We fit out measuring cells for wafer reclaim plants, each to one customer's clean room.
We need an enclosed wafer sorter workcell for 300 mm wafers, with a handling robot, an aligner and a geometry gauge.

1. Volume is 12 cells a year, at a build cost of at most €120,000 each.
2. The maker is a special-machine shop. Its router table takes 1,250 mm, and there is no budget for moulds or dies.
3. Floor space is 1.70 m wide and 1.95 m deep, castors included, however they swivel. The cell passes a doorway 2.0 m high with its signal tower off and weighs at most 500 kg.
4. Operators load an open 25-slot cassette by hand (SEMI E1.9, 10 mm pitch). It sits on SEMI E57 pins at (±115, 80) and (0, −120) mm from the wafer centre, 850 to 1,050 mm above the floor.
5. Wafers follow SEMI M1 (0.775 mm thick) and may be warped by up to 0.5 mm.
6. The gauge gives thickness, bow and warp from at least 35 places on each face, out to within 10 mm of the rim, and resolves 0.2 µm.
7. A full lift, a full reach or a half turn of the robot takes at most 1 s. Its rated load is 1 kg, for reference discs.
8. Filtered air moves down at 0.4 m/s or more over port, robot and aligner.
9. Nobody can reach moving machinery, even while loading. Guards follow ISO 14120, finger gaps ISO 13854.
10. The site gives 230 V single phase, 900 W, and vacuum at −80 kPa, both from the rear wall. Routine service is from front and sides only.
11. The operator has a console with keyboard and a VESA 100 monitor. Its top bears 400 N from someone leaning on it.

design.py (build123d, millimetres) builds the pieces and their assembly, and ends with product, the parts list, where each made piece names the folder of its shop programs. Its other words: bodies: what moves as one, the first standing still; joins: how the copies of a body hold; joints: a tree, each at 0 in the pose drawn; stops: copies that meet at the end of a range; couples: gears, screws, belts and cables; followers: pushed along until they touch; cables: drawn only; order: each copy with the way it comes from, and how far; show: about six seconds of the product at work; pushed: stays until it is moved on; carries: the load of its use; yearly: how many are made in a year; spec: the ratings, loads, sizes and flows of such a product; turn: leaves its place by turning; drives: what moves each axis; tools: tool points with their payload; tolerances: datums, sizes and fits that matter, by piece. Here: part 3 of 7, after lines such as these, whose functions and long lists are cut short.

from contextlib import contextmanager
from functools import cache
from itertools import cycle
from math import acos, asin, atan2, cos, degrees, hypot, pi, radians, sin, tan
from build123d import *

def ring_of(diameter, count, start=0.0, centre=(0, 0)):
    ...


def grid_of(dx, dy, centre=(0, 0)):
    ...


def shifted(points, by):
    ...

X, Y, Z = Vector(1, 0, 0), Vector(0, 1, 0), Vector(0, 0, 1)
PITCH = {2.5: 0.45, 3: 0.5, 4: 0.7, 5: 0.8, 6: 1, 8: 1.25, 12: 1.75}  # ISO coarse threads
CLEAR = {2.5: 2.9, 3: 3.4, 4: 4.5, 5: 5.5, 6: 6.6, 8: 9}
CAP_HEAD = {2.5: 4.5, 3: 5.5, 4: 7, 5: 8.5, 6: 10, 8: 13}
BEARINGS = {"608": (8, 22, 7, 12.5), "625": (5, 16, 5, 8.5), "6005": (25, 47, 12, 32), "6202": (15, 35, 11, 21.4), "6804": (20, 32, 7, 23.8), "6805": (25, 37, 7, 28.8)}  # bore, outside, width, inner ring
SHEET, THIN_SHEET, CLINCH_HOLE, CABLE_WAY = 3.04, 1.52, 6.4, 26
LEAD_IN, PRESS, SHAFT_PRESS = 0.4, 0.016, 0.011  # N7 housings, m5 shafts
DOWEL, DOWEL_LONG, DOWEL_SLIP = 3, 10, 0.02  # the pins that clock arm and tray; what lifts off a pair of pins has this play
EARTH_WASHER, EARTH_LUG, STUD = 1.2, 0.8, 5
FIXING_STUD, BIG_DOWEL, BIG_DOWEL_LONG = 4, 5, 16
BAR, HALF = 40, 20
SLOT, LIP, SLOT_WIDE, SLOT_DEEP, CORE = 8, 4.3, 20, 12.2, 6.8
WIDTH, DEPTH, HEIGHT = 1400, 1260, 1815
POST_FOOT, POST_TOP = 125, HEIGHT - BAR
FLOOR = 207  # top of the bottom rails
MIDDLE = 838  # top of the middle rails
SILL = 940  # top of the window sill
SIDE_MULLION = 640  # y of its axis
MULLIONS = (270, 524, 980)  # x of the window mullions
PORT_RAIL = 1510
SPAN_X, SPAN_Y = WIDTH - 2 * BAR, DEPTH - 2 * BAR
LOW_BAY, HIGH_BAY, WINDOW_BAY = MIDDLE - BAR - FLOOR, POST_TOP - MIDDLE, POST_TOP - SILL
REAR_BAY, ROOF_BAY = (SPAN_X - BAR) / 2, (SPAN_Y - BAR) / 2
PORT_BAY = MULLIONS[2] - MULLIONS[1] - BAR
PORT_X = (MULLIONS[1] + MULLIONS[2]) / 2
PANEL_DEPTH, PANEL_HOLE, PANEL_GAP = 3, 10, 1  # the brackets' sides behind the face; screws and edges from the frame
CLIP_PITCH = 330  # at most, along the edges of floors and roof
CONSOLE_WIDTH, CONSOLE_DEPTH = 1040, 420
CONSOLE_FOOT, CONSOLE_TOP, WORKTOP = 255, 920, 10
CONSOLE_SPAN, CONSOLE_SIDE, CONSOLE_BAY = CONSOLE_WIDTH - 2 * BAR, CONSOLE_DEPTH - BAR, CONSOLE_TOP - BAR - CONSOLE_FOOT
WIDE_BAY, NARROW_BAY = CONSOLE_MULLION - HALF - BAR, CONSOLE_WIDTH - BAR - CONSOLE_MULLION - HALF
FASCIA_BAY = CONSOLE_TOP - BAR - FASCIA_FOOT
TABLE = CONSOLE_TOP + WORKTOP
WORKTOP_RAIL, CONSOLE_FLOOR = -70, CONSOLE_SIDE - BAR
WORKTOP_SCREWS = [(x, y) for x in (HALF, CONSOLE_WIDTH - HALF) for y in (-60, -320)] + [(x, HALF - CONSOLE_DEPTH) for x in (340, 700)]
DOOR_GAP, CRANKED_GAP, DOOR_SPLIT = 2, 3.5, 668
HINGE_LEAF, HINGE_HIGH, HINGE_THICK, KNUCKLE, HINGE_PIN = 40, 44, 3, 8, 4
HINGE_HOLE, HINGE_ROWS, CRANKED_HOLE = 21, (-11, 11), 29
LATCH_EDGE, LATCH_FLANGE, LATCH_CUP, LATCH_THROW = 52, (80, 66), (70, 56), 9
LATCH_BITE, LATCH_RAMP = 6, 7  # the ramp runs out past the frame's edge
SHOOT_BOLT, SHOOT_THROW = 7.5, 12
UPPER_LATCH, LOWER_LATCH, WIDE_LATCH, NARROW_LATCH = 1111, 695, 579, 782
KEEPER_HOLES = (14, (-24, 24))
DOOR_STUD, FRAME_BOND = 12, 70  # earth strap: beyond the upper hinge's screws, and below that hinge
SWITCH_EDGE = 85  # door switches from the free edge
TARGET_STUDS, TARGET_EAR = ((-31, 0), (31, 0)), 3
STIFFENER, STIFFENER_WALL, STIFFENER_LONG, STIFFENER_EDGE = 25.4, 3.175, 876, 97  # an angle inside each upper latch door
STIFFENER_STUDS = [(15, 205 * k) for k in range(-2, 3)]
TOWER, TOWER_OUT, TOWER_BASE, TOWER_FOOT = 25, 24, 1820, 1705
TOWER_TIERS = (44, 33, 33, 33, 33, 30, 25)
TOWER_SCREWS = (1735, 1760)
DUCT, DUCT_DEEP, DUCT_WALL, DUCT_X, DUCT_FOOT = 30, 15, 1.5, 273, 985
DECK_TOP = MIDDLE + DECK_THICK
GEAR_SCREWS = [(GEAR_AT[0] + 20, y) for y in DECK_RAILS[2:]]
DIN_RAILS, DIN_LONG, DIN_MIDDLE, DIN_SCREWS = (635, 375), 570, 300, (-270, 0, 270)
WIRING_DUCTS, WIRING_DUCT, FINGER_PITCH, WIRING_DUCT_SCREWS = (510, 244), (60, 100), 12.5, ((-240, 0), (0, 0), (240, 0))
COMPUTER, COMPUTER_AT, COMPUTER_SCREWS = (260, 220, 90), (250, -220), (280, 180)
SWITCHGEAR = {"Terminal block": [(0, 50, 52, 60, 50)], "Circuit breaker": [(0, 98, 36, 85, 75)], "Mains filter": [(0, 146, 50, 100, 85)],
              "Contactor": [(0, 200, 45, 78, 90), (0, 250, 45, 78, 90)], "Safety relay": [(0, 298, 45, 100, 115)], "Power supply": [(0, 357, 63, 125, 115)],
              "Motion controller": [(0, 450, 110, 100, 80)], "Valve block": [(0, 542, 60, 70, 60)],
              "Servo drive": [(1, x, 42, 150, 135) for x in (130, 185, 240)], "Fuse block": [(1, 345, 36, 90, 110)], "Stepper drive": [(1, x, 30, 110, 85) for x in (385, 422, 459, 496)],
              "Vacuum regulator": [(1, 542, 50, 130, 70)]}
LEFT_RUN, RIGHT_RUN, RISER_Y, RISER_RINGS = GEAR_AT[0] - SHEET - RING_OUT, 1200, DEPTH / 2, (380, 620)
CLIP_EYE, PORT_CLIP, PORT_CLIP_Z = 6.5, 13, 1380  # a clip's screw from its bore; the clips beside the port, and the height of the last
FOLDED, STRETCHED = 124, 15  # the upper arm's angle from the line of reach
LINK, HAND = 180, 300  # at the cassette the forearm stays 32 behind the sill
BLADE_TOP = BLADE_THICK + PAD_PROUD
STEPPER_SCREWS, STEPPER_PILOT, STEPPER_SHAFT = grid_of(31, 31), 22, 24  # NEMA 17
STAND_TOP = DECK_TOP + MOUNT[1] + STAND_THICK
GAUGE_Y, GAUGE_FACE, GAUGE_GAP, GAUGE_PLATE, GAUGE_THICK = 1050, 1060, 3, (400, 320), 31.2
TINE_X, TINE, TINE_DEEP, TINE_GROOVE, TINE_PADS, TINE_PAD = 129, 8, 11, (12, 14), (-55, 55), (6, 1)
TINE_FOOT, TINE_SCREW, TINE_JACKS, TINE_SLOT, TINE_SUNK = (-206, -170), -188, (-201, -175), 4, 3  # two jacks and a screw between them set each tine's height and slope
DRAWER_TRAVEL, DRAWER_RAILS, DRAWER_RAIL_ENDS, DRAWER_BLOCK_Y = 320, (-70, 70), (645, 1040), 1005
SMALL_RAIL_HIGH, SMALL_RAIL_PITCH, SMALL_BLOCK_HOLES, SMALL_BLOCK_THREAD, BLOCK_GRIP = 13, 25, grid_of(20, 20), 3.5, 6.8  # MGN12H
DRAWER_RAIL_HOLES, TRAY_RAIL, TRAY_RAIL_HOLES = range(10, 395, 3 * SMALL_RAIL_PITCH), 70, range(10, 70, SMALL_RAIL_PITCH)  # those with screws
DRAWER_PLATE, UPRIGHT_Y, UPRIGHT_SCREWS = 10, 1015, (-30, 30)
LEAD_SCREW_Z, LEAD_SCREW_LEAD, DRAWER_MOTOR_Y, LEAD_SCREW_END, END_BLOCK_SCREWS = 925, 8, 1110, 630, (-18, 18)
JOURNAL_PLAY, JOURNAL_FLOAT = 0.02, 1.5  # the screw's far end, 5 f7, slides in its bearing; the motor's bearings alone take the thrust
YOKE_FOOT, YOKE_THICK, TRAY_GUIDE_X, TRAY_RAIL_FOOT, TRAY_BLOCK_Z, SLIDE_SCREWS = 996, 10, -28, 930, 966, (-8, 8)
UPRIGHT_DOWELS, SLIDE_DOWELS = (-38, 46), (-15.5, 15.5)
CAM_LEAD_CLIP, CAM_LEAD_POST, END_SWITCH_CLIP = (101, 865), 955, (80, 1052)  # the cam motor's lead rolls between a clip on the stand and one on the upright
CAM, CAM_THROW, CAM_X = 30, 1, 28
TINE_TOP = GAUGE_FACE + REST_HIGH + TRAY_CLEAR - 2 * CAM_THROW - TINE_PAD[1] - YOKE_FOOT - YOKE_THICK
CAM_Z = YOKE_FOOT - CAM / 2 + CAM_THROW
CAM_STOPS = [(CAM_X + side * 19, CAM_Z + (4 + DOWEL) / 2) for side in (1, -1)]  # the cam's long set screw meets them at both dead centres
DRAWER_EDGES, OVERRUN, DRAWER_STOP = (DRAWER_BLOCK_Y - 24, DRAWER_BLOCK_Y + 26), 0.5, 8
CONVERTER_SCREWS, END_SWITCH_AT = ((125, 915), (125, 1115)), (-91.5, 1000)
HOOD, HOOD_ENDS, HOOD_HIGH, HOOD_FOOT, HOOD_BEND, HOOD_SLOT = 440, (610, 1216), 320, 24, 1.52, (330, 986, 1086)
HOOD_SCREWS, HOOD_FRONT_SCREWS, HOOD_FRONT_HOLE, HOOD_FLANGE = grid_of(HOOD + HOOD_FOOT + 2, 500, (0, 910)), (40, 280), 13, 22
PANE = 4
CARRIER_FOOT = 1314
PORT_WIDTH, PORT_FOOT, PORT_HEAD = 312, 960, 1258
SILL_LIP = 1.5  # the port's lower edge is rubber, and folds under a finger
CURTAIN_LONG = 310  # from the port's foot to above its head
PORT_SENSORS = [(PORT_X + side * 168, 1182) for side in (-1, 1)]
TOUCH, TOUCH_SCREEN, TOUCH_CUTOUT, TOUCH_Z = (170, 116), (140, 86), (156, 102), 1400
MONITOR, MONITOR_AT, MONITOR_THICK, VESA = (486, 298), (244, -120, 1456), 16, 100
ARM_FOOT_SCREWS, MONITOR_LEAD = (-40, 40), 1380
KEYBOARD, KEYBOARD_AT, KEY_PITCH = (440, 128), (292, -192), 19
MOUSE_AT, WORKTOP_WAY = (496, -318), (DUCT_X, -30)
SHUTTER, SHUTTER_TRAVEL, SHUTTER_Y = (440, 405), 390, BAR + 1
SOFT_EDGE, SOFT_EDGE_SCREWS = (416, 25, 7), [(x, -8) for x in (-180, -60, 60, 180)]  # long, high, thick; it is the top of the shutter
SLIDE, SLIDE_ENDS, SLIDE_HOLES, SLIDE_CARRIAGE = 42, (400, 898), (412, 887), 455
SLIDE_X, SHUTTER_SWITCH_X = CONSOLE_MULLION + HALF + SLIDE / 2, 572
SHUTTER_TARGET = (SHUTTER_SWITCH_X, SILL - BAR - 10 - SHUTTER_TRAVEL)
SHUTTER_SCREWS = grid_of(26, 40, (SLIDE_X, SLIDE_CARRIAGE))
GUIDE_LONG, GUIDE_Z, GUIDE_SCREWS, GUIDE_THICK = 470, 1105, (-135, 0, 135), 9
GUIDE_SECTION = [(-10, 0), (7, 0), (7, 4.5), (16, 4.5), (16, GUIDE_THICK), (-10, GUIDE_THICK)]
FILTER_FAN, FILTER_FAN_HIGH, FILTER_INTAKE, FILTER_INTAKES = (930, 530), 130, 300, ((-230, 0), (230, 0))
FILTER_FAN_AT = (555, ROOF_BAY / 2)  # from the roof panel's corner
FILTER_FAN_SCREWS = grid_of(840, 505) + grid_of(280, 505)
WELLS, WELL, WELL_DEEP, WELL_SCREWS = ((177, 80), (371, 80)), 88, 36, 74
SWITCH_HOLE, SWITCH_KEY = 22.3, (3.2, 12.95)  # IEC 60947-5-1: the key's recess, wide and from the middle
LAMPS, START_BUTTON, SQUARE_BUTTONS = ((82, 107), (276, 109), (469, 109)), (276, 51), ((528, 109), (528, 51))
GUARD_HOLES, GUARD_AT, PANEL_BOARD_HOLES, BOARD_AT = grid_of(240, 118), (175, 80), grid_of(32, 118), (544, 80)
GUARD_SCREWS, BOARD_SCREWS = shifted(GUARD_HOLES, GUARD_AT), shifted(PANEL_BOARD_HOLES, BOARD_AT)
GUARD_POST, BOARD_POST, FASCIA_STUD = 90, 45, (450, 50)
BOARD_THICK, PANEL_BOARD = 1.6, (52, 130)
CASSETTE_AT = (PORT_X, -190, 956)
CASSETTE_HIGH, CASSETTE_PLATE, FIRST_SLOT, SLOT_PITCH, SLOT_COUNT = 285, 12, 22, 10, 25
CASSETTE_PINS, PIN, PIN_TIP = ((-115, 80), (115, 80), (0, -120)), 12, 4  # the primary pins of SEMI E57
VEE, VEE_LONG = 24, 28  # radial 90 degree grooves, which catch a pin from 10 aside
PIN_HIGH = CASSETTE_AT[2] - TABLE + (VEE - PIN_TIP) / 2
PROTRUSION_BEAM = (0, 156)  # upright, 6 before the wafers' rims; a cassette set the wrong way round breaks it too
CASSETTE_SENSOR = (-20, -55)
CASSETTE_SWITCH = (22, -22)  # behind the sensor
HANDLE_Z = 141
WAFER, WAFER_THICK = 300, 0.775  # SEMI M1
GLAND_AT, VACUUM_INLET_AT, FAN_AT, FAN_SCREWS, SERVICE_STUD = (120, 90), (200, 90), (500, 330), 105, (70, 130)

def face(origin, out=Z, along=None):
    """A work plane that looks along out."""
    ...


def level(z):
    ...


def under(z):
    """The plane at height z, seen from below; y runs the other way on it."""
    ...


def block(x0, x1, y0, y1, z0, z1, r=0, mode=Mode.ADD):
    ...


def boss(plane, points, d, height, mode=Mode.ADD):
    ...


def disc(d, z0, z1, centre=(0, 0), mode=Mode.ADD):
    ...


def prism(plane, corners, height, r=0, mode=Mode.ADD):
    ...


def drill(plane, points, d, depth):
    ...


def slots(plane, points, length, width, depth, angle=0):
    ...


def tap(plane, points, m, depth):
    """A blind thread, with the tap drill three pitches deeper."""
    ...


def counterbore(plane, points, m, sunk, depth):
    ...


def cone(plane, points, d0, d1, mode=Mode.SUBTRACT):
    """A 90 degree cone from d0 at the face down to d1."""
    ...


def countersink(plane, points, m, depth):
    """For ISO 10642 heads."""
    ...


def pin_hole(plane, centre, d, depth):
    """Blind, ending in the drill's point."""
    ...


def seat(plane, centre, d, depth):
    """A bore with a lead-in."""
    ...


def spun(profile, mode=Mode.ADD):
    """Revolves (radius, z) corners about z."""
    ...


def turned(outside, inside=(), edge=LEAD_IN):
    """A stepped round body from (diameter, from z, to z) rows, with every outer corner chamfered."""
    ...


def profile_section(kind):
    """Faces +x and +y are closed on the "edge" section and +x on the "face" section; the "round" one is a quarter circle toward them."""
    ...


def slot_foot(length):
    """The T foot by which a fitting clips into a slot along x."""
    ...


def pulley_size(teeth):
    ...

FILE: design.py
@cache
def make_end_block(motor):
    """Stands across the lead screw, whose axis is z."""
    low = STAND_TOP - LEAD_SCREW_Z
    with BuildPart() as part:
        block(-25, 25, low, 23 if motor else 15, 0, 10)
        fillet(part.edges().filter_by(Axis.Z).group_by(Axis.Y)[-1], 5)
        if motor:
            seat(level(10), (0, 0), STEPPER_PILOT + 0.1, 10)
            counterbore(under(0), STEPPER_SCREWS, 3, 4, 10)
        else:
            seat(level(10), (0, 0), BEARINGS["625"][1] - PRESS, BEARINGS["625"][2])
            drill(level(10), [(0, 0)], 13, 10)
        tap(face((0, low, 5), -Y), [(x, 0) for x in END_BLOCK_SCREWS], 4, 10)
    return part.part


@cache
def make_lead_screw():
    """The drawer motor's own shaft, Tr8 x 8, with a journal under the thread's root at its far end."""
    bore, _, width, _ = BEARINGS["625"]
    shoulder = DRAWER_MOTOR_Y - LEAD_SCREW_END - 10 - JOURNAL_FLOAT
    with BuildPart() as part:
        turned([(8, -30, shoulder), (bore - JOURNAL_PLAY, shoulder, shoulder + width + 2 * JOURNAL_FLOAT)])
    return part.part


@cache
def make_lead_nut():
    with BuildPart() as part:
        turned([(10.2, -11.5, 0), (22, 0, 3.5)], [(8.06, -11.5, 3.5)], 0)
        drill(level(3.5), ring_of(16, 4, 45), CLEAR[3], 3.5)
    return part.part


def drawer_block_screws():
    return [p for x in DRAWER_RAILS for p in shifted(SMALL_BLOCK_HOLES, (x, DRAWER_BLOCK_Y))]


@cache
def make_drawer_plate():
    with BuildPart() as part:
        block(-87, 87, *DRAWER_EDGES, 0, DRAWER_PLATE, 5)
        counterbore(level(DRAWER_PLATE), drawer_block_screws(), 3, DRAWER_PLATE - BLOCK_GRIP, DRAWER_PLATE)
        counterbore(under(0), [(x, -UPRIGHT_Y - 5) for x in UPRIGHT_SCREWS], 4, 4.5, DRAWER_PLATE)
        drill(level(DRAWER_PLATE), [(x, UPRIGHT_Y + 5) for x in UPRIGHT_DOWELS], DOWEL, DRAWER_PLATE)
    return part.part


@cache
def make_drawer_upright():
    """x and y are the gauge's x and z; the rail lies on its face z = 0."""
    foot, front = STAND_TOP + SMALL_RAIL_HIGH + DRAWER_PLATE, level(0)
    with BuildPart() as part:
        block(-42, 52, foot, CAM_Z + 23, -10, 0)
        fillet(part.edges().filter_by(Axis.Z).group_by(Axis.Y)[-1], 5)
        drill(front, [(CAM_X, CAM_Z)], STEPPER_PILOT + 0.1, 10)
        counterbore(front, shifted(STEPPER_SCREWS, (CAM_X, CAM_Z)), 3, 4, 10)
        drill(front, [(0, LEAD_SCREW_Z)], 10.5, 10)
        drill(front, CAM_STOPS, DOWEL, 10)
        drill(front, ring_of(16, 4, 45, (0, LEAD_SCREW_Z)) + [(TRAY_GUIDE_X, TRAY_RAIL_FOOT + z) for z in TRAY_RAIL_HOLES], 3, 10)
        tap(face((0, foot, -5), -Y), [(x, 0) for x in UPRIGHT_SCREWS], 4, 10)
        for x in UPRIGHT_DOWELS:
            pin_hole(face((0, foot, -5), -Y), (x, 0), DOWEL + DOWEL_SLIP, 6)
        tap(face((52, CAM_LEAD_POST, -5), X), [(0, 0)], 4, 9)
    return part.part


@cache
def make_tray_slide():
    """Lies on the tray's block, whose middle is the origin."""
    top = YOKE_FOOT - TRAY_BLOCK_Z
    with BuildPart() as part:
        block(-20, 20, -18, top, 0, 10)
        counterbore(level(10), SMALL_BLOCK_HOLES, 3, 10 - BLOCK_GRIP, 10)
        tap(face((0, top, 5), Y), [(x, 0) for x in SLIDE_SCREWS], 4, 10)
        for x in SLIDE_DOWELS:
            pin_hole(face((0, top, 5), Y), (x, 0), DOWEL, 6)
    return part.part


def on_slide(places):
    return [(TRAY_GUIDE_X + x, UPRIGHT_Y - SMALL_RAIL_HIGH - 5 - GAUGE_Y) for x in places]


@cache
def make_tray_yoke():
    """y from the gauge's middle."""
    half, back, front, rear = TINE_X + 12, UPRIGHT_Y - 2 - GAUGE_Y, TINE_FOOT[0] - 4, TINE_FOOT[1] + 4
    wing, floor = [(85, -184), (105, front), (half, front), (half, rear), (115, rear), (48, -150)], level(YOKE_THICK - TINE_SLOT)
    with BuildPart() as part:
        prism(level(0), [*wing, (48, back), (0, back), (-16, back - 8), (-48, back - 8), *[(-x, y) for x, y in wing[::-1]]], YOKE_THICK, 6)
        block(-30, 30, -150, -75, 0, YOKE_THICK, 10, Mode.SUBTRACT)
        counterbore(level(YOKE_THICK), on_slide(SLIDE_SCREWS), 4, 4.5, YOKE_THICK)
        drill(level(YOKE_THICK), on_slide(SLIDE_DOWELS), DOWEL + DOWEL_SLIP, YOKE_THICK)
        for x in (-TINE_X, TINE_X):
            block(x - TINE / 2 - 0.03, x + TINE / 2 + 0.03, front, rear, YOKE_THICK - TINE_SLOT, YOKE_THICK, mode=Mode.SUBTRACT)
            drill(floor, [(x, TINE_SCREW)], CLEAR[4], YOKE_THICK)
            drill(floor, [(x, y) for y in TINE_JACKS], 4, YOKE_THICK)
    return part.part


@cache
def make_tine():
    """Drawn on its side: x is the gauge's y from its middle, y the height above the yoke."""
    (front, rear), tip, low = TINE_FOOT, TINE_PADS[1] + 5, TINE_TOP - TINE_DEEP
    with BuildPart() as part:
        with BuildSketch(level(-TINE / 2)):
            Polygon((front, -TINE_SUNK), (rear, -TINE_SUNK), (rear, low), (tip, low), (tip, TINE_TOP), (rear - 16, TINE_TOP), (front, 12), align=None)
            fillet(vertices().sort_by_distance((rear, low))[0], 5)
        extrude(amount=TINE, dir=Z)
        tap(face((0, -TINE_SUNK, 0), -Y), [(TINE_SCREW, 0)], 4, 11)
    return part.part


@cache
def make_tine_pad():
    with BuildPart() as part:
        disc(TINE_PAD[0], 0, TINE_PAD[1])
    return part.part


@cache
def make_tray_cam():
    """Its bore lies toward +y of its middle."""
    with BuildPart() as part:
        turned([(CAM, 0, 10)])
        drill(level(10), [(0, CAM_THROW)], 5.02, 10)
        drill(face((CAM / 2, CAM_THROW, 5), X), [(0, 0)], 4, CAM / 2)
    return part.part


@cache
def make_converter():
    (x, a), (_, b) = CONVERTER_SCREWS
    with BuildPart() as part:
        block(x - 26, x + 26, a + 10, b - 10, 0, 100, 3)
        block(x - 26, x + 26, a - 8, b + 8, 0, 2, 3)
        drill(level(2), CONVERTER_SCREWS, CLEAR[5], 2)
    return part.part


def folded(plane, corners, length, thick=THIN_SHEET, bend=HOOD_BEND):
    """Sheet along its middle line, with round bends."""
    with BuildSketch(plane) as section:
        with BuildLine():
            FilletPolyline(*corners, radius=bend + thick / 2)
        trace(line_width=thick)
    extrude(section.sketch, amount=length, dir=plane.z_dir)


@cache
def make_gauge_hood():
    side, top, foot, t = (HOOD - THIN_SHEET) / 2, HOOD_HIGH - THIN_SHEET / 2, HOOD / 2 + HOOD_FOOT, THIN_SHEET
    with BuildPart() as part:
        folded(face((0, HOOD_ENDS[1], 0), -Y), [(-foot, t / 2), (-side, t / 2), (-side, top), (side, top), (side, t / 2), (foot, t / 2)], HOOD_ENDS[1] - HOOD_ENDS[0])
        drill(level(t), HOOD_SCREWS, CLEAR[6], t)
        drill(face((HOOD / 2, HOOD_ENDS[0] + HOOD_FRONT_HOLE, 0), X), [(0, z) for z in HOOD_FRONT_SCREWS], CLEAR[3], HOOD)
    return part.part

@cache
def make_hood_front():
    """Its face lies on y = 0; the drawer and the blade pass through its slot."""
    side, t, (wide, low, high) = HOOD / 2 - 1.5 * THIN_SHEET, THIN_SHEET, HOOD_SLOT
    with BuildPart() as part:
        folded(level(1), [(-side, HOOD_FLANGE), (-side, t / 2), (side, t / 2), (side, HOOD_FLANGE)], HOOD_HIGH - 5)
        prism(face((0, t, 0), -Y), [(-wide / 2, low - DECK_TOP), (wide / 2, low - DECK_TOP), (wide / 2, high - DECK_TOP), (-wide / 2, high - DECK_TOP)], t, 6, Mode.SUBTRACT)
        drill(face((HOOD / 2, HOOD_FRONT_HOLE, 0), X), [(0, z) for z in HOOD_FRONT_SCREWS], CLEAR[3], HOOD)
    return part.part


# ---------------------------------------------------------------- panels and doors

def clips_along(wide):
    count = int(wide // CLIP_PITCH) + (wide % CLIP_PITCH > 0)
    return [wide * k / count for k in range(1, count)]


def panel_holes(wide, high, further=(), lying=False):
    """Floors and roof lie flat, and are screwed along their long edges too."""
    corners = [(x, y) for x in (PANEL_HOLE, wide - PANEL_HOLE) for y in (PANEL_HOLE, *further, high - PANEL_HOLE)]
    return corners + [(x, y) for x in clips_along(wide) for y in (PANEL_HOLE, high - PANEL_HOLE) if lying]


def panel(wide, high, further=(), thick=SHEET, lying=False):
    block(PANEL_GAP, wide - PANEL_GAP, PANEL_GAP, high - PANEL_GAP, 0, thick, 2)
    drill(level(thick), panel_holes(wide, high, further, lying), CLEAR[6], thick)  # oversize, for the sawn frame and the windows' swelling


def window(centre, size, r=2):
    block(centre[0] - size[0] / 2, centre[0] + size[0] / 2, centre[1] - size[1] / 2, centre[1] + size[1] / 2, -10, 20, r, Mode.SUBTRACT)


@cache
def make_panel(wide, high, lying=False):
    with BuildPart() as part:
        panel(wide, high, lying=lying)
    return part.part


@cache
def make_window(wide, high, further=()):
    with BuildPart() as part:
        panel(wide, high, further, PANE)
    return part.part


@cache
def make_rear_floor():
    with BuildPart() as part:
        panel(SPAN_X, ROOF_BAY, lying=True)
        drill(level(SHEET), shifted(GEAR_SCREWS, (-BAR, -2 * BAR - ROOF_BAY)), CLINCH_HOLE, SHEET)
    return part.part


@cache
def make_console_floor():
    with BuildPart() as part:
        panel(CONSOLE_SPAN, CONSOLE_FLOOR, lying=True)
        drill(level(SHEET), shifted(grid_of(*COMPUTER_SCREWS, COMPUTER_AT), (-BAR, CONSOLE_SIDE)), CLINCH_HOLE, SHEET)
    return part.part


@cache
def make_filter_roof_panel():
    with BuildPart() as part:
        panel(SPAN_X, ROOF_BAY, lying=True)
        drill(level(SHEET), shifted(FILTER_INTAKES, FILTER_FAN_AT), FILTER_INTAKE, SHEET)
        drill(level(SHEET), shifted(FILTER_FAN_SCREWS, FILTER_FAN_AT), CLEAR[6], SHEET)  # oversize, for the bought fan's pattern
    return part.part


@cache
def make_service_panel():
    with BuildPart() as part:
        panel(REAR_BAY, LOW_BAY)
        drill(level(SHEET), [GLAND_AT], 20.5, SHEET)
        drill(level(SHEET), [VACUUM_INLET_AT], 12.5, SHEET)
        drill(level(SHEET), [SERVICE_STUD], STUD, SHEET)
    return part.part


@cache
def make_fan_panel():
    """Its slots are too narrow for a fingertip to reach the fan's blades."""
    with BuildPart() as part:
        panel(SIDE_MULLION - HALF - BAR, LOW_BAY)
        drill(level(SHEET), grid_of(FAN_SCREWS, FAN_SCREWS, FAN_AT), CLEAR[4], SHEET)
        for row in range(-6, 7):
            slots(level(SHEET), [(FAN_AT[0], FAN_AT[1] + 8 * row)], round(2 * (57 ** 2 - (8 * row) ** 2) ** 0.5), 4, SHEET)
    return part.part


@cache
def make_vent_panel():
    """The filter fan's air leaves here and through the cabinet fan, after it has passed the deck and the electrics."""
    with BuildPart() as part:
        panel(REAR_BAY, LOW_BAY)
        slots(level(SHEET), [(100 + 110 * column, 130 + 14 * row) for column in range(5) for row in range(24)], 100, 7, SHEET)
    return part.part


@cache
def make_port_plate():
    with BuildPart() as part:
        panel(PORT_BAY, CARRIER_FOOT - SILL)
        window((PORT_BAY / 2, 0), (PORT_WIDTH, 2 * (PORT_HEAD - SILL)), 3)
        sensors = shifted(PORT_SENSORS, (PORT_BAY / 2 - PORT_X, -SILL))
        drill(level(SHEET), [(x, z + dz) for x, z in sensors for dz in (-16, 16)], CLEAR[3], SHEET)
        drill(level(SHEET), sensors, 6, SHEET)
    return part.part


@cache
def make_sill_lip():
    high, long = PORT_FOOT - SILL, PORT_WIDTH - 1
    with BuildPart() as part:
        prism(face((-long / 2, 0, 0), X), [(0, 0), (12, 0), (12, SILL_LIP), (SILL_LIP, SILL_LIP), (SILL_LIP, high), (0, high)], long)
    return part.part


@cache
def make_touch_panel_carrier():
    with BuildPart() as part:
        panel(PORT_BAY, PORT_RAIL - HALF - CARRIER_FOOT)
        window((PORT_BAY / 2, TOUCH_Z - CARRIER_FOOT), TOUCH_CUTOUT)
    return part.part


@cache
def make_fascia():
    top = level(SHEET)
    with BuildPart() as part:
        panel(WIDE_BAY, FASCIA_BAY)
        drill(top, WELLS, WELL, SHEET)
        drill(top, [p for well in WELLS for p in grid_of(WELL_SCREWS, WELL_SCREWS, well)] + GUARD_SCREWS + BOARD_SCREWS, CLEAR[3], SHEET)
        drill(top, LAMPS, 12.2, SHEET)
        drill(top, [START_BUTTON], 16.2, SHEET)
        drill(top, SQUARE_BUTTONS, 22.3, SHEET)
        drill(top, [FASCIA_STUD], STUD, SHEET)
    return part.part


@cache
def make_switch_guard():
    """Keeps fingers off the stop button's contacts."""
    with BuildPart() as part:
        block(-128, 128, -67, 67, 0, THIN_SHEET, 4)
        drill(level(THIN_SHEET), GUARD_HOLES, CLEAR[3], THIN_SHEET)
    return part.part


@cache
def make_worktop():
    with BuildPart() as part:
        block(0, CONSOLE_WIDTH, -CONSOLE_DEPTH, 0, 0, WORKTOP)
        fillet(part.edges().filter_by(Axis.Z).group_by(Axis.Y)[0], BAR)
        countersink(level(WORKTOP), WORKTOP_SCREWS, 5, WORKTOP)
        drill(level(WORKTOP), [(CASSETTE_AT[0] + x, CASSETTE_AT[1] + y) for x, y in CASSETTE_PINS], CLEAR[5], WORKTOP)
        drill(level(WORKTOP), shifted([CASSETTE_SENSOR, CASSETTE_SWITCH, PROTRUSION_BEAM], CASSETTE_AT), 12.5, WORKTOP)
        drill(level(WORKTOP), [WORKTOP_WAY], CABLE_WAY, WORKTOP)
    return part.part


def hinge_holes(piece):
    return CRANKED_HOLE if "console" in piece else DOOR_GAP / 2 + HINGE_HOLE


def switch_heights(piece, foot, head):
    """The rails that carry a door's switches, each with the way into the opening; the tall leaves that are pulled open have two."""
    return [(head, -1), (foot, 1)] if piece == "Upper latch door" else [(head, -1)]


@cache
def make_door(name):
    """x from the hinge side's post, y up or down as the door hangs, z outward from the frame's face."""
    piece, _, place, wide, foot, head, latch, hinges = next(row for row in DOORS if row[0] == name)
    up, cranked, middle = way(place, Y).Z, "console" in piece, (foot + head) / 2
    free = wide - (DOOR_GAP / 2 if "Upper" in piece else DOOR_GAP)
    with BuildPart() as part:
        block(CRANKED_GAP if cranked else DOOR_GAP, free, DOOR_GAP - (head - foot) / 2, (head - foot) / 2 - DOOR_GAP, -SHEET, 0, 2)
        drill(level(0), [(hinge_holes(piece), up * (z + row - middle)) for z in hinges for row in HINGE_ROWS], CLEAR[5], SHEET)
        drill(level(0), [(hinge_holes(piece) + DOOR_STUD, up * (hinges[1] - middle))], STUD, SHEET)
        for z, inward in switch_heights(piece, foot, head):
            drill(level(0), shifted(TARGET_STUDS, (wide - SWITCH_EDGE, up * (z + 11 * inward - middle))), FIXING_STUD, SHEET)
        if piece == "Upper latch door":
            drill(level(0), [(wide - STIFFENER_EDGE - x, z) for x, z in STIFFENER_STUDS], FIXING_STUD, SHEET)
        if latch:
            window((wide - LATCH_EDGE, up * (latch - middle)), (LATCH_CUP[0] + 0.4, LATCH_CUP[1] + 0.4))
        else:
            drill(level(0), [(wide - KEEPER_HOLES[0], up * (UPPER_LATCH + dz - middle)) for dz in KEEPER_HOLES[1]], CLEAR[5], SHEET)
            drill(level(0), [(wide - PANEL_HOLE, side * ((head - foot) / 2 - PANEL_HOLE)) for side in (-1, 1)], CLEAR[5], SHEET)
    return part.part


@cache
def make_door_stiffener():
    """Takes a pull at the latch to both switches; its face y = 0 lies on the door."""
    leg, wall = STIFFENER, STIFFENER_WALL
    with BuildPart() as part:
        prism(level(-STIFFENER_LONG / 2), [(0, 0), (leg, 0), (leg, wall), (wall, wall), (wall, leg), (0, leg)], STIFFENER_LONG)
        drill(face((0, 0, 0), -Y), STIFFENER_STUDS, CLEAR[5], wall)
    return part.part


@cache
def make_keeper():
    """The latch's bolt catches behind it."""
    with BuildPart() as part:
        block(-13, 13, -32, 32, -12.7, 0, 2)
        drill(level(0), [(0, dz) for dz in KEEPER_HOLES[1]], 5, 12.7)
    return part.part


@cache
def make_shoot_bolt_housing():
    """On the keeper door's inside, about its screw; the bolt points along +y. It reaches behind the other leaf as its stop."""
    with BuildPart() as part:
        block(-20, 20, -56, PANEL_HOLE - 1, -11, -SHEET, 2)
        block(-8, 8, -56, PANEL_HOLE - 1, -27, -11, 2)
        boss(face((0, -52, -HALF), Y), [(0, 0)], SHOOT_BOLT + 0.2, 62, Mode.SUBTRACT)
        block(-2.6, 2.6, -32.5 - SHOOT_THROW, -27.5, -27, -HALF, mode=Mode.SUBTRACT)
        drill(level(-SHEET), [(0, 0)], 5, 9)
    return part.part


@cache
def make_shoot_bolt():
    """Drawn shot, 9 into the rail's slot."""
    with BuildPart() as part:
        boss(face((0, -36, -HALF), Y), [(0, 0)], SHOOT_BOLT, 36 + PANEL_HOLE + 9)
        chamfer(part.edges().sort_by(Axis.Y)[-1], 1.5)
        disc(5, -32, -HALF, (0, -30))
        disc(12, -38, -32, (0, -30))
    return part.part


def hinge_leaf(way_x, holes_x, pin_x, knuckles, reach=HINGE_LEAF):
    near = pin_x + way_x * (KNUCKLE / 2 + 0.2)
    block(*sorted((near, way_x * reach)), -HINGE_HIGH / 2, HINGE_HIGH / 2, 0, HINGE_THICK, 1.5)
    for y0, y1 in knuckles:
        block(*sorted((pin_x, near)), y0, y1, 0, HINGE_THICK)
        boss(face((pin_x, y0, KNUCKLE / 2), Y), [(0, 0)], KNUCKLE, y1 - y0)
    countersink(level(HINGE_THICK), [(holes_x, y) for y in HINGE_ROWS], 5, HINGE_THICK)


OUTER_KNUCKLES, INNER_KNUCKLE = [(-HINGE_HIGH / 2, -8), (8, HINGE_HIGH / 2)], [(-7.9, 7.9)]


@cache
def make_hinge_frame_leaf():
    with BuildPart() as part:
        hinge_leaf(-1, -HINGE_HOLE, 0, OUTER_KNUCKLES)
        boss(face((0, -HINGE_HIGH / 2 - 1, KNUCKLE / 2), Y), [(0, 0)], HINGE_PIN, HINGE_HIGH + 2)
    return part.part


@cache
def make_hinge_door_leaf(holes_x=HINGE_HOLE, pin_x=0, reach=HINGE_LEAF):
    with BuildPart() as part:
        hinge_leaf(1, holes_x, pin_x, INNER_KNUCKLE, reach)
        drill(face((pin_x, 8, KNUCKLE / 2), Y), [(0, 0)], HINGE_PIN + 0.06, 16)
    return part.part


@cache
def make_cranked_frame_leaf():
    """Reaches through the door's gap to the round post's slot."""
    with BuildPart() as part:
        block(0, HINGE_THICK, -HINGE_HIGH / 2, HINGE_HIGH / 2, -30, -0.5)
        for y0, y1 in OUTER_KNUCKLES:
            block(0, HINGE_THICK, y0, y1, -0.5, KNUCKLE / 2)
            boss(face((KNUCKLE / 2, y0, KNUCKLE / 2), Y), [(0, 0)], KNUCKLE - 0.2, y1 - y0)
        boss(face((KNUCKLE / 2, -HINGE_HIGH / 2 - 1, KNUCKLE / 2), Y), [(0, 0)], HINGE_PIN, HINGE_HIGH + 2)
        countersink(face((HINGE_THICK, 0, -HALF), X), [(y, 0) for y in HINGE_ROWS], 5, HINGE_THICK)
    return part.part


@cache
def make_latch_housing():
    """Snaps into the door; the bolt points along +x."""
    (fx, fy), (cx, cy) = LATCH_FLANGE, LATCH_CUP
    with BuildPart() as part:
        block(-fx / 2, fx / 2, -fy / 2, fy / 2, 0, 2, 2)
        block(-cx / 2, cx / 2, -cy / 2, cy / 2, -13, 0, 2)
        block(-8, 30, -16, 16, -26.5, -13)
        for side in (-1, 1):
            prism(face((-10, 0, 0), X), [(side * cy / 2, -SHEET), (side * (cy / 2 + 0.7), -SHEET), (side * cy / 2, -9)], 20)
        block(-31, 31, -24, 24, -11, 2, 1.5, Mode.SUBTRACT)
        block(5 - LATCH_THROW, 20, -6.1, 6.1, -17, -11, mode=Mode.SUBTRACT)
        block(5 - LATCH_THROW, 30, -12.1, 12.1, -23.9, -16.7, mode=Mode.SUBTRACT)
    return part.part


@cache
def make_latch_slider():
    tip = LATCH_EDGE + LATCH_BITE
    with BuildPart() as part:
        block(-14, 30.9, -23.8, 23.8, -10.9, 0.5, 1.5)
        disc(13, 0.5, 3, (6, 0))
        block(5, 7, -4, 4, 1, 3, mode=Mode.SUBTRACT)
        block(5, 20, -6, 6, -16.8, -10.9)
        prism(face((0, 12, 0), -Y), [(5, -23.8), (tip - LATCH_RAMP, -23.8), (tip, -17.4), (tip, -16.8), (5, -16.8)], 24)
    return part.part


@cache
def make_door_switch():
    """Coded switch with a holding magnet; it is also the door's stop."""
    with BuildPart() as part:
        block(-25, 25, -11, 11, 0, 20, 2)
        slot_foot(40)
    return part.part


@cache
def make_door_switch_target():
    with BuildPart() as part:
        block(-22, 22, -7, 7, -(HALF - 11), -SHEET, 2)
        block(-37, 37, -7, 7, -SHEET - TARGET_EAR, -SHEET, 2)
        drill(level(-SHEET), TARGET_STUDS, CLEAR[FIXING_STUD], TARGET_EAR)
    return part.part


@cache
def make_light_curtain():
    with BuildPart() as part:
        block(-CURTAIN_LONG / 2, CURTAIN_LONG / 2, -10, 10, 0, 15, 2)
        slot_foot(CURTAIN_LONG - 40)
    return part.part


@cache
def make_port_sensor():
    """One of a pair that looks across the port, and finds the blade's height when the station is taught."""
    with BuildPart() as part:
        block(-9, 9, -24, 24, 0, 22, 3)
        drill(under(0), [(0, -16), (0, 16)], 3, 7)
    return part.part


@cache
def make_shutter():
    """x and y are the cell's x and z; the tail lies on the slide's carriage and carries the switch's target."""
    left, right, foot, top = PORT_X - SHUTTER[0] / 2, PORT_X + SHUTTER[0] / 2, SILL - SHUTTER[1], SILL - SOFT_EDGE[1]
    tail = [(left, SLIDE_CARRIAGE - 30), (SLIDE_X + 25, SLIDE_CARRIAGE - 30), (SLIDE_X + 45, foot)]
    with BuildPart() as part:
        prism(level(0), [*tail, (right, foot), (right, top), (left, top)], SHEET, 6)
        drill(level(SHEET), shifted(SOFT_EDGE_SCREWS, (PORT_X, top)), 3, SHEET)
        drill(level(SHEET), shifted(TARGET_STUDS, SHUTTER_TARGET), FIXING_STUD, SHEET)
        drill(level(SHEET), SHUTTER_SCREWS, CLEAR[4], SHEET)
    return part.part


@cache
def make_shutter_edge():
    """A hollow bead over the sheet's edge, y = 0, on a carrier behind it."""
    long, high, thick = SOFT_EDGE
    with BuildPart() as part:
        with BuildSketch(face((-long / 2, high / 2, SHEET - thick / 2), X)):
            RectangleRounded(high, thick, 3)
            RectangleRounded(high - 2, thick - 2, 2, mode=Mode.SUBTRACT)
        extrude(amount=long)
        block(-long / 2, long / 2, -15, 1, -3, 0)
        drill(level(0), SOFT_EDGE_SCREWS, CLEAR[3], 3)
    return part.part


@cache
def make_shutter_guide():
    """On a mullion's back; its lip holds the shutter's edge against a push from outside."""
    with BuildPart() as part:
        prism(level(-GUIDE_LONG / 2), GUIDE_SECTION, GUIDE_LONG)
        drill(face((0, GUIDE_THICK, 0), Y, Z), [(z, 0) for z in GUIDE_SCREWS], CLEAR[5], GUIDE_THICK)
    return part.part


@cache
def make_shutter_slide():
    """In the cell's y and z, with its motor below; two screws across its end blocks hold it on the upright."""
    low, high = SLIDE_ENDS
    with BuildPart() as part:
        block(-SLIDE / 2, SLIDE / 2, 2, 34, low, high, 2)
        block(-SLIDE / 2, SLIDE / 2, HALF - 22, HALF + 20, low - 85, low, 4)
        drill(face((SLIDE / 2, HALF, 0), X), [(0, z) for z in SLIDE_HOLES], CLEAR[5], SLIDE)
        block(-8.05, 8.05, 20, 34, SLIDE_CARRIAGE - 30, SLIDE_CARRIAGE + SHUTTER_TRAVEL + 30, mode=Mode.SUBTRACT)
        block(-14.05, 14.05, 19.95, 28.05, SLIDE_CARRIAGE - 30, SLIDE_CARRIAGE + SHUTTER_TRAVEL + 30, mode=Mode.SUBTRACT)
    return part.part


@cache
def make_shutter_carriage():
    low, high = SLIDE_CARRIAGE - 30, SLIDE_CARRIAGE + 30
    with BuildPart() as part:
        block(-19, 19, 34.1, SHUTTER_Y, low, high)
        block(-8, 8, 28, 34.1, low, high)
        block(-14, 14, 20, 28, low, high)
        drill(face((-SLIDE_X, SHUTTER_Y, 0), -Y), SHUTTER_SCREWS, 4, -6)
    return part.part


# ---------------------------------------------------------------- operator's side

@cache
def make_switch_well():
    """Recess for the stop button or the main switch; keyed hole to IEC 60947-5-1."""
    with BuildPart() as part:
        spun([(SWITCH_HOLE / 2, -WELL_DEEP - 4), (WELL / 2 + 4, -WELL_DEEP - 4), (WELL / 2 + 4, -10), (58, -10), (58, 0), (WELL / 2, 0), (WELL / 2 - 6, -WELL_DEEP), (SWITCH_HOLE / 2, -WELL_DEEP)])
        drill(level(0), grid_of(WELL_SCREWS, WELL_SCREWS), 3, 10)
        block(0, SWITCH_KEY[1], -SWITCH_KEY[0] / 2, SWITCH_KEY[0] / 2, -WELL_DEEP - 4, -WELL_DEEP, mode=Mode.SUBTRACT)
    return part.part


def switch_key():
    """The lug on a switch's barrel that keeps it from turning."""
    block(0, SWITCH_KEY[1] - 0.2, 0.1 - SWITCH_KEY[0] / 2, SWITCH_KEY[0] / 2 - 0.1, -3.5, 0)


@cache
def make_stop_button_base():
    with BuildPart() as part:
        turned([(22, -34, 0), (70, 0, 1.5), (30, 1.5, 12)], edge=0)
        switch_key()
    return part.part


@cache
def make_stop_button_head():
    with BuildPart() as part:
        disc(22, 12, 19)
        disc(40, 19, 33)
        fillet(part.edges().sort_by(Axis.Z)[-1], 5)
    return part.part


@cache
def make_main_switch_base():
    with BuildPart() as part:
        disc(22, -40, 0)
        switch_key()
        block(-24, 24, -24, 24, 0, 4, 4)
        disc(38, 4, 10)
        block(-6, 6, -12, 20, 10, 24, 3)
    return part.part


@cache
def make_main_switch_lock():
    with BuildPart() as part:
        block(-6, 6, -20, -12, 10, 24, 2)
    return part.part


@cache
def make_main_switch_shroud():
    """Encloses the live terminals and grips their lead; drawn as fitted, without its ribs."""
    with BuildPart() as part:
        turned([(40, -58, -10)], [(8, -58, -55), (36, -55, -20), (22 - 0.04, -20, -10)])
    return part.part


@cache
def make_round_button(thread, bezel, length):
    """Panel lamp or push button with a threaded barrel."""
    with BuildPart() as part:
        turned([(thread, -length, 0), (bezel, 0, 2), (bezel - 5, 2, 3.5)], edge=0.5)
    return part.part


@cache
def make_square_button():
    with BuildPart() as part:
        disc(22, -28, 0)
        block(-15, 15, -15, 15, 0, 3, 2)
        block(-11, 11, -11, 11, 3, 5, 1.5)
    return part.part


@cache
def make_panel_board():
    with BuildPart() as part:
        block(-PANEL_BOARD[0] / 2, PANEL_BOARD[0] / 2, -PANEL_BOARD[1] / 2, PANEL_BOARD[1] / 2, 0, BOARD_THICK)
        drill(level(BOARD_THICK), PANEL_BOARD_HOLES, 3.2, BOARD_THICK)
    return part.part


@cache
def make_touch_panel_case():
    (ox, oy), (sx, sy), (cx, cy) = TOUCH, TOUCH_SCREEN, TOUCH_CUTOUT
    with BuildPart() as part:
        block(-ox / 2, ox / 2, -oy / 2, oy / 2, 0, 5, 4)
        block(0.3 - cx / 2, cx / 2 - 0.3, 0.3 - cy / 2, cy / 2 - 0.3, -32, 0, 2)
        for side in (-1, 1):
            prism(face((-30, 0, 0), X), [(side * (cy / 2 - 0.3), -SHEET), (side * (cy / 2 + 0.5), -SHEET), (side * (cy / 2 - 0.3), -10)], 60)
        block(-sx / 2, sx / 2, -sy / 2, sy / 2, 3, 5, mode=Mode.SUBTRACT)
    return part.part


@cache
def make_screen(wide, high, z0, z1, shift=0):
    with BuildPart() as part:
        block(-wide / 2, wide / 2, shift - high / 2, shift + high / 2, z0, z1)
    return part.part


@cache
def make_monitor_case():
    """z toward the operator, the face at 0; VESA 100 threads at the back."""
    wide, high = MONITOR
    with BuildPart() as part:
        block(-wide / 2, wide / 2, -high / 2, high / 2, -MONITOR_THICK, 0, 3)
        block(-150, 150, -110, 80, -44, -MONITOR_THICK, 20)
        block(6 - wide / 2, wide / 2 - 6, 12 - high / 2, high / 2 - 6, -2, 0, mode=Mode.SUBTRACT)
        drill(under(-44), grid_of(VESA, VESA), 4, 10)
    return part.part


@cache
def make_monitor_arm():
    """In the monitor's frame: VESA plate, two links and a foot on the second mullion."""
    foot_x, foot_z = MULLIONS[1] - MONITOR_AT[0], MONITOR_AT[1]
    with BuildPart() as part:
        block(-58, 58, -58, 58, -48, -44, 6)
        drill(under(-48), grid_of(VESA, VESA), CLEAR[4], 4)
        block(-16, 16, -20, 20, -66, -48)
        prism(face((0, 16, 0), -Y), [(-14, -82), (-14, -58), (130, -62), (foot_x + 14, -84), (foot_x + 14, foot_z + 6), (foot_x - 14, foot_z + 6), (foot_x - 14, -104), (130, -86)], 32, 4)
        block(foot_x - 17, foot_x + 17, -52, 52, foot_z, foot_z + 6, 3)
        drill(level(foot_z + 6), [(foot_x, y) for y in ARM_FOOT_SCREWS], CLEAR[5], 6)
    return part.part


@cache
def make_monitor_mullion():
    with BuildPart() as part:
        extrude(profile_section("face"), amount=WINDOW_BAY)
        drill(face(X * HALF, X, Z), [(MONITOR_AT[2] + dz - SILL, 0) for dz in ARM_FOOT_SCREWS], CLEAR[5], LIP)
    return part.part


@cache
def make_keyboard():
    wide, deep = KEYBOARD
    front, back = 11, 22
    keys = face((0, 0, (front + back) / 2), (0, front - back, deep))
    columns = [*range(15), 15.4, 16.4, 17.4, 18.8, 19.8, 20.8, 21.8]
    with BuildPart() as part:
        prism(face((-wide / 2, 0, 0), X), [(4 - deep / 2, 0), (deep / 2 - 10, 0), (deep / 2, back), (-deep / 2, front)], wide, 2)
        with BuildSketch(keys):
            with Locations(*[((c - 10.9) * KEY_PITCH, (r - 2.5) * KEY_PITCH) for c in columns for r in range(6) if not (r == 0 and 4 <= c <= 9)]):
                Rectangle(15, 15)
            with Locations((-4.4 * KEY_PITCH, -2.5 * KEY_PITCH)):
                Rectangle(5 * KEY_PITCH + 15, 15)
        extrude(amount=6)
    return part.part


@cache
def make_mouse():
    rows = [(0, 28, 50, 0), (12, 30, 53, 0), (26, 25, 42, -5), (35, 15, 24, -10), (38, 4, 7, -12)]  # height, half width, half length, shift
    with BuildPart() as part:
        for z, a, b, shift in rows:
            with BuildSketch(level(z)):
                with Locations((0, shift)):
                    Ellipse(a, b)
        loft()
        boss(face((-3, 24, 22), X), [(0, 0)], 20, 6)
    return part.part


@cache
def make_tower_bracket():
    """Wall bracket of the signal tower; z up from the tower's base, -y off the post."""
    low = TOWER_FOOT - TOWER_BASE
    with BuildPart() as part:
        prism(face((-17, 0, 0), X), [(0, 0), (-42, 0), (-42, -14), (-40, -14), (-6, low), (0, low)], 34)
        block(-17, 17, -42, 4, low, 0, 4, Mode.INTERSECT)
        block(-13, 13, -10, 0, 0, 52, 3)
        counterbore(face((0, -42, 0), -Y), [(0, z - TOWER_BASE) for z in TOWER_SCREWS], 4, 37, 42)
    return part.part


@cache
def make_tower_cover():
    """The bracket's slanted face; its pegs sit in the screws' holes."""
    low = TOWER_FOOT - TOWER_BASE
    with BuildPart() as part:
        boss(face((0, -11, 0), -Y), [(0, z - TOWER_BASE) for z in TOWER_SCREWS], CAP_HEAD[4] + 1.04, 30)
        prism(face((-17, 0, 0), X), [(0, -14), (-41, -14), (-7, low), (0, low)], 34, mode=Mode.INTERSECT)
        prism(face((-17, 0, 0), X), [(-40, -14), (-42, -14), (-8, low), (-6, low)], 34)
        block(-17, 17, -42, 4, low, 0, 4, Mode.INTERSECT)
    return part.part


@cache
def make_tower_tier(k):
    foot = sum(TOWER_TIERS[:k])
    with BuildPart() as part:
        turned([(TOWER + (1 if 0 < k < 5 else 0), foot, foot + TOWER_TIERS[k])], edge=0.8)
    return part.part


@cache
def make_duct(length, ways=()):
    """Cable duct along z, its end at z = length mitred."""
    with BuildPart() as part:
        block(-DUCT / 2, DUCT / 2, -DUCT_DEEP / 2, DUCT_DEEP / 2, 0, length + DUCT / 2)
        block(DUCT_WALL - DUCT / 2, DUCT / 2 - DUCT_WALL, DUCT_WALL - DUCT_DEEP / 2, DUCT_DEEP / 2 - DUCT_WALL, 0, length + DUCT / 2, mode=Mode.SUBTRACT)
        split(bisect_by=face((0, 0, length), (1, 0, 1), Y), keep=Keep.BOTTOM)
        if ways:
            drill(face((0, DUCT_DEEP / 2, 0), Y, Z), [(z, 0) for z in ways], 14, DUCT_WALL)
    return part.part


@cache
def make_cassette_pin():
    """SEMI E57 kinematic pin."""
    with BuildPart() as part:
        spun([(0, 0), (PIN / 2 + 1.6, 0), (PIN / 2 + 2, 0.4), (PIN / 2 + 2, 2), (PIN / 2, 2), (PIN / 2, PIN_HIGH - (PIN - PIN_TIP) / 2), (PIN_TIP / 2, PIN_HIGH), (0, PIN_HIGH)])
        tap(under(0), [(0, 0)], 5, 9)
    return part.part


@cache
def make_cassette_sensor():
    with BuildPart() as part:
        turned([(12, -22, 0), (56, 0, CASSETTE_AT[2] - TABLE - 1)], edge=1)
    return part.part


@cache
def make_cassette_switch():
    with BuildPart() as part:
        turned([(12, -22, 0), (18, 0, 18)])
        drill(level(18), [(0, 0)], 8.1, 10)
    return part.part


@cache
def make_cassette_plunger():
    """Drawn as the seated cassette presses it."""
    with BuildPart() as part:
        turned([(8, 8, CASSETTE_AT[2] - TABLE)])
    return part.part


@cache
def make_protrusion_sensor():
    """Looks up past all slots; a wafer that stands out throws its beam back."""
    with BuildPart() as part:
        turned([(12, -40, 0), (16, 0, 1.5)], edge=0.4)
    return part.part


def shelves():
    return [FIRST_SLOT + k * SLOT_PITCH for k in range(SLOT_COUNT)]


@cache
def make_cassette_shell():
    """Open toward +y; the wafers' centre lies on z."""
    half = [(165, 70), (165, -38), (138, -96), (72, -152), (48, -166)]
    outline = half + [(-x, y) for x, y in half[::-1]]
    with BuildPart() as part:
        for z in (0, CASSETTE_HIGH - CASSETTE_PLATE):
            prism(level(z), outline, CASSETTE_PLATE, 6)
        for side in (-1, 1):
            wall = [(156, 55), (156, -34), (130, -90), (133, -92), (159, -35), (159, 55)]
            prism(level(CASSETTE_PLATE), [(side * x, y) for x, y in wall], CASSETTE_HIGH - 2 * CASSETTE_PLATE)
        for x, y in CASSETTE_PINS:
            along = Vector(x, y).normalized()
            end = face(Vector(x, y) - along * VEE_LONG / 2, along, Z.cross(along))
            prism(end.offset(-3), [(-VEE / 2 - 3, 0), (VEE / 2 + 3, 0), (VEE / 2 + 3, VEE / 2 + 2), (-VEE / 2 - 3, VEE / 2 + 2)], VEE_LONG + 6)
            prism(end, [(-VEE / 2, 0), (VEE / 2, 0), (0, VEE / 2)], VEE_LONG, mode=Mode.SUBTRACT)
    return part.part


@cache
def make_cassette_shelves(side):
    """The ribs of one side, on which the wafers lie."""
    shelf = [(144, 50), (144, -30), (119, -83), (130, -90), (156, -34), (156, 55)]
    with BuildPart() as part:
        with BuildSketch(*[level(z - 3.5) for z in shelves()]):
            Polygon(*[(side * x, y) for x, y in shelf][::side], align=None)
        extrude(amount=3.5, dir=Z)
        for y in (46, -30):
            block(*sorted((side * 153, side * 156)), y, y + 8, CASSETTE_PLATE, CASSETTE_HIGH - CASSETTE_PLATE)
    return part.part


@cache
def make_cassette_combs():
    teeth = [p for z in shelves() for p in ((152, z - 6), (144, z - 1), (144, z), (152, z + 1))]
    with BuildPart() as part:
        prism(face((0, 6, 0), -Y), [(164, CASSETTE_PLATE), (164, CASSETTE_HIGH - CASSETTE_PLATE), (152, CASSETTE_HIGH - CASSETTE_PLATE), *teeth[::-1], (152, CASSETTE_PLATE)], 12)
    return part.part


@cache
def make_cassette_handle(side):
    knob = face((side * 224, 0, HANDLE_Z), X * side)
    with BuildPart() as part:
        prism(level(HANDLE_Z - 22), [(side * x, y) for x, y in ((159, 20), (159, -35), (149, -57), (162, -57), (174, -35), (174, 20))], 44)
        for dz in (-5, 5):
            block(*sorted((side * 173, side * 174)), -35, -16, HANDLE_Z + dz - 0.5, HANDLE_Z + dz + 0.5, mode=Mode.SUBTRACT)
        for y in (3, 15):
            block(*sorted((side * 159, side * 166)), y, y + 3, HANDLE_Z - 72, HANDLE_Z + 72)
        boss(knob.offset(-50), [(0, 0)], 30, 32)
        boss(knob, [(0, 0)], 64, -18)
        drill(knob.offset(-6), ring_of(80, 12), 22, 12)
        cone(knob, [(0, 0)], 58, 36)
        drill(knob, [(0, 0)], 20, 40)
    return part.part


@cache
def make_wafer():
    with BuildPart() as part:
        disc(WAFER, 0, WAFER_THICK)
        drill(level(WAFER_THICK), [(WAFER / 2 + 0.5, 0)], 3, WAFER_THICK)
    return part.part


# ---------------------------------------------------------------- places and order of assembly

PLACES, BODIES, JOINS, JOINTS, COUPLES, CABLES, ORDER = {}, {"frame": []}, [], [], [], [], []
BENCHES, ENTRIES = [ORDER], {}
LANES = cycle([Vector(i - 2.5, (i + k) % 6 - 2.5, k - 2.5) * 6 for k in (2, 3, 1, 4, 0, 5) for i in range(6)])  # side by side, whichever way a run goes


def at(origin, out=Z, along=None):
    return face(origin, out, along).location


def xyz(v):
    return [round(c, 4) + 0 for c in v]


def way(place, direction=Z):
    """A direction of a placed piece, in the cell's frame."""
    return (place * Pos(direction)).position - place.position


def spot(place, x=0, y=0, z=0):
    return xyz((place * Pos(x, y, z)).position)


def spots(place, points, z=0, out=Z):
    return [place * at((x, y, z), out) for x, y in points]


def lies(place):
    return abs(way(place).Z) > 0.9


def facing(origin, out, up):
    """A place whose z looks along out and whose y along up."""
    return at(origin, out, up.cross(out))


def copy_of(piece, place, body="frame"):
    PLACES.setdefault(piece, []).append(place)
    BODIES.setdefault(body, []).append(f"{piece}-{len(PLACES[piece])}")
    return BODIES[body][-1]


def step(copies, come=None, travel=60, **words):
    BENCHES[-1].append({"put": list(copies), **({"from": xyz(come), "travel": travel} if come is not None else {}), **words})


def put(piece, place, come=None, travel=60, body="frame", **words):
    name = copy_of(piece, place, body)
    step([name], come, travel, **words)
    return name


def put_all(piece, places, body="frame", travel=40):
    """Copies that each come along their own z."""
    names, ways = [copy_of(piece, place, body) for place in places], {}
    for name, place in zip(names, places):
        ways.setdefault(tuple(xyz(way(place))), []).append(name)
    for come, group in ways.items():
        step(group, come, travel)
    return names


def screws(kind, m, length, places, body="frame"):
    return put_all(f"{kind} screw M{m}x{length}", places, body, length + 4)


def unit(parts, place, come=None, travel=60, **words):
    """The parts of one bought unit, each with its body, in one step."""
    parts = parts if isinstance(parts, dict) else dict.fromkeys(parts, "frame")
    names = [copy_of(piece, place, body) for piece, body in parts.items()]
    step(names, come, travel, **words)
    return names


def fit_through(parts, nut, place, wall):
    """A panel fitting from the front and its nut from behind."""
    names = unit(parts, place, way(place), 60)
    put(nut, place * Pos(0, 0, -wall) * Rot(180, 0, 0), -way(place), 50)
    return names


@contextmanager
def bench(name, come=None, travel=60, **words):
    """What is built aside and then put in as one."""
    BENCHES.append([])
    yield
    steps = BENCHES.pop()
    BENCHES[-1].append({"group": name, "steps": steps})
    step(["@" + name], come, travel, **words)


def join(copies, to, how):
    JOINS.extend([name, to, how] for name in ([copies] if isinstance(copies, str) else copies))


def dowel(piece, place, into, body="frame", come=None):
    name = put(piece, place, come if come is not None else way(place), 20, body)
    join(name, into, "press")
    return name


def on_studs(piece, place, sheet, studs, thick, body):
    """A piece on studs that are pressed in flush from the sheet's far side, with locked nuts."""
    for stud in studs:
        dowel("Fixing stud", stud, sheet, body, -way(stud))
    put(piece, place, way(studs[0]), 20, body)
    put_all("Nut M4", [stud * Pos(0, 0, SHEET + thick) for stud in studs], body, 20)


def clip(bore, place, body="frame", m=4, length=8):
    """A P-clip and its screw; gives the middle of its bore."""
    put(f"Cable clip {bore}", place, way(place), 12, body)
    screws("Button", m, length, [place * Pos(0, 0, 2)], body)
    return Vector(spot(place, 0, bore / 2 + CLIP_EYE, bore / 2 + 1))


def joint(name, kind, on, moves, point, axis, span=None, **words):
    JOINTS.append({"name": name, "type": kind, "on": on, "moves": moves, "at": xyz(point), "axis": xyz(axis), **({"range": span} if span else {}), **words})


def made(folder, material, finish, **words):
    return {"folder": folder, "material": material, "finish": finish, **words}

def bought(name, finish, grams=None, **words):
    return {"bought": name, "finish": finish, **({"grams": grams} if grams else {}), **words}


def tapped(m, plane, points, depth, male=False):
    """The threads of a bought part."""
    return [{"male": male, "d": m, "pitch": PITCH[m], "from": spot(plane.location, x, y), "to": spot(plane.location, x, y, -depth)} for x, y in points]


def lead(d, finish, *corners, body="frame", bend=3.5):
    """A cable along straight runs between corners, with bends of so many diameters; a body's name among them holds for those that follow."""
    points = []
    for corner in corners:
        if isinstance(corner, str):
            body = corner
        else:
            points.append((body, Vector(corner)))
    ways = [(b - a).normalized() for (_, a), (_, b) in zip(points, points[1:])]
    through = [[points[0][0], xyz(points[0][1]), xyz(ways[0])]]
    for (owner, point), before, after in zip(points[1:], ways, ways[1:]):
        half = radians(before.get_angle(after)) / 2
        back = bend * d * sin(half) / cos(half)
        if back > 0.5:
            through.append([owner, xyz(point - before * back), xyz(before)])
        through.append([owner, xyz(point + after * back), xyz(after)])
    CABLES.append({"d": d, "finish": finish, "through": through + [[points[-1][0], xyz(points[-1][1]), xyz(ways[-1])]]})


def terminal(piece, side, copy=0, across=0, out=40):
    """Where a lead enters a device on the rails, from above (1) or below (-1)."""
    rail, x, _, high, _ = SWITCHGEAR[piece][copy]
    ENTRIES.setdefault((rail, side), []).append(x + across)
    return Vector(spot(GEAR, x + across, DIN_RAILS[rail] + side * high / 2, SHEET + out))


def with_(point, x=None, y=None, z=None):
    return Vector(*[old if new is None else new for old, new in zip(point, (x, y, z))])


def jumper(d, finish, a, b, z=None):
    """From one device to another, in the duct between the rails or by way of the height z."""
    z = z or WIRING_DUCTS[0] + next(LANES).Z / 2
    lead(d, finish, a, with_(a, z=z), with_(b, z=z), b)


def tied(start, run, end):
    """The corners from start to end along a run of rings, in a lane of its own; where the run says None, it is level with the nearer of the two."""
    lane, run = next(LANES), list(dict.fromkeys(run))
    return [start, *[with_(end if k else start, *[c if c is None else c + aside for c, aside in zip(corner, lane)]) for k, corner in enumerate(run)], end]


def from_rails(start, run, end):
    """From a device into its duct, forward to the riser, and on along a run."""
    z = WIRING_DUCTS[start.Z < DIN_RAILS[1]]
    return tied(start, [(None, None, z), (LEFT_RUN, RISER_Y, z), *RUNS[run]], end)


def stock_pulley(teeth, width, bore):
    size = pulley_size(teeth)
    return bought(f"toothed pulley HTD 5M, {teeth} teeth, for a {width} mm belt, bore {bore} with keyway", "aluminium", threads=tapped(3, face((size / 2, 0, 6), X), [(0, 0)], (size - bore) / 2))


def barrel(d, pitch, length):
    """The fine thread of a panel fitting, or of its nut if the length is negative."""
    return [{"male": length > 0, "d": d, "pitch": pitch, "from": [0, 0, 0], "to": [0, 0, -length]}]


def lift_to(height):
    """The lift's value that brings the wafer's underside to a height."""
    return round(height - BLADE.position.Z - BLADE_TOP, 2)


def reach_to(radius):
    """The shoulder's value that brings the wafer's centre to a radius."""
    return round(degrees(acos((radius - HAND) / (2 * LINK))) - FOLDED, 2)


# The bays, each seen from outside: x across, y up, z outward from the frame's face.
SIDES = [Location(), Pos(WIDTH, DEPTH) * Rot(0, 0, 180)]  # the right side repeats the left
LEFT = at((0, DEPTH, 0), -X, -Y)
FRONT, REAR, CONSOLE = at((0, 0, 0), -Y), at((WIDTH, DEPTH, 0), Y, -X), at((0, -CONSOLE_DEPTH, 0), -Y)
WINDOW_EDGES = [(a + HALF, b - HALF) for a, b in zip((HALF, *MULLIONS), (*MULLIONS, WIDTH - HALF))]
WINDOW_WIDTHS = [b - a for a, b in WINDOW_EDGES]
FANLIGHT = POST_TOP - PORT_RAIL - HALF

# Panel, place, width, height, corners from the lower left round (B a bracket, b a panel block, - nothing), heights of further blocks
BAYS = [row for side, piece in zip(SIDES, ("Side panel", "Fan panel")) for row in (
    (piece, side * LEFT * Pos(DEPTH - SIDE_MULLION + HALF, FLOOR), SIDE_MULLION - HALF - BAR, LOW_BAY, "BBBB", ()),
    (None, side * LEFT * Pos(BAR, FLOOR), DEPTH - SIDE_MULLION - HALF - BAR, LOW_BAY, "B--B", ()))] + [
    ("Service panel", REAR * Pos(BAR, FLOOR), REAR_BAY, LOW_BAY, "BBBB", ()),
    ("Vent panel", REAR * Pos(2 * BAR + REAR_BAY, FLOOR), REAR_BAY, LOW_BAY, "bBBb", ()),
    ("Rear panel", REAR * Pos(BAR, MIDDLE), REAR_BAY, HIGH_BAY, "bBBb", ()),
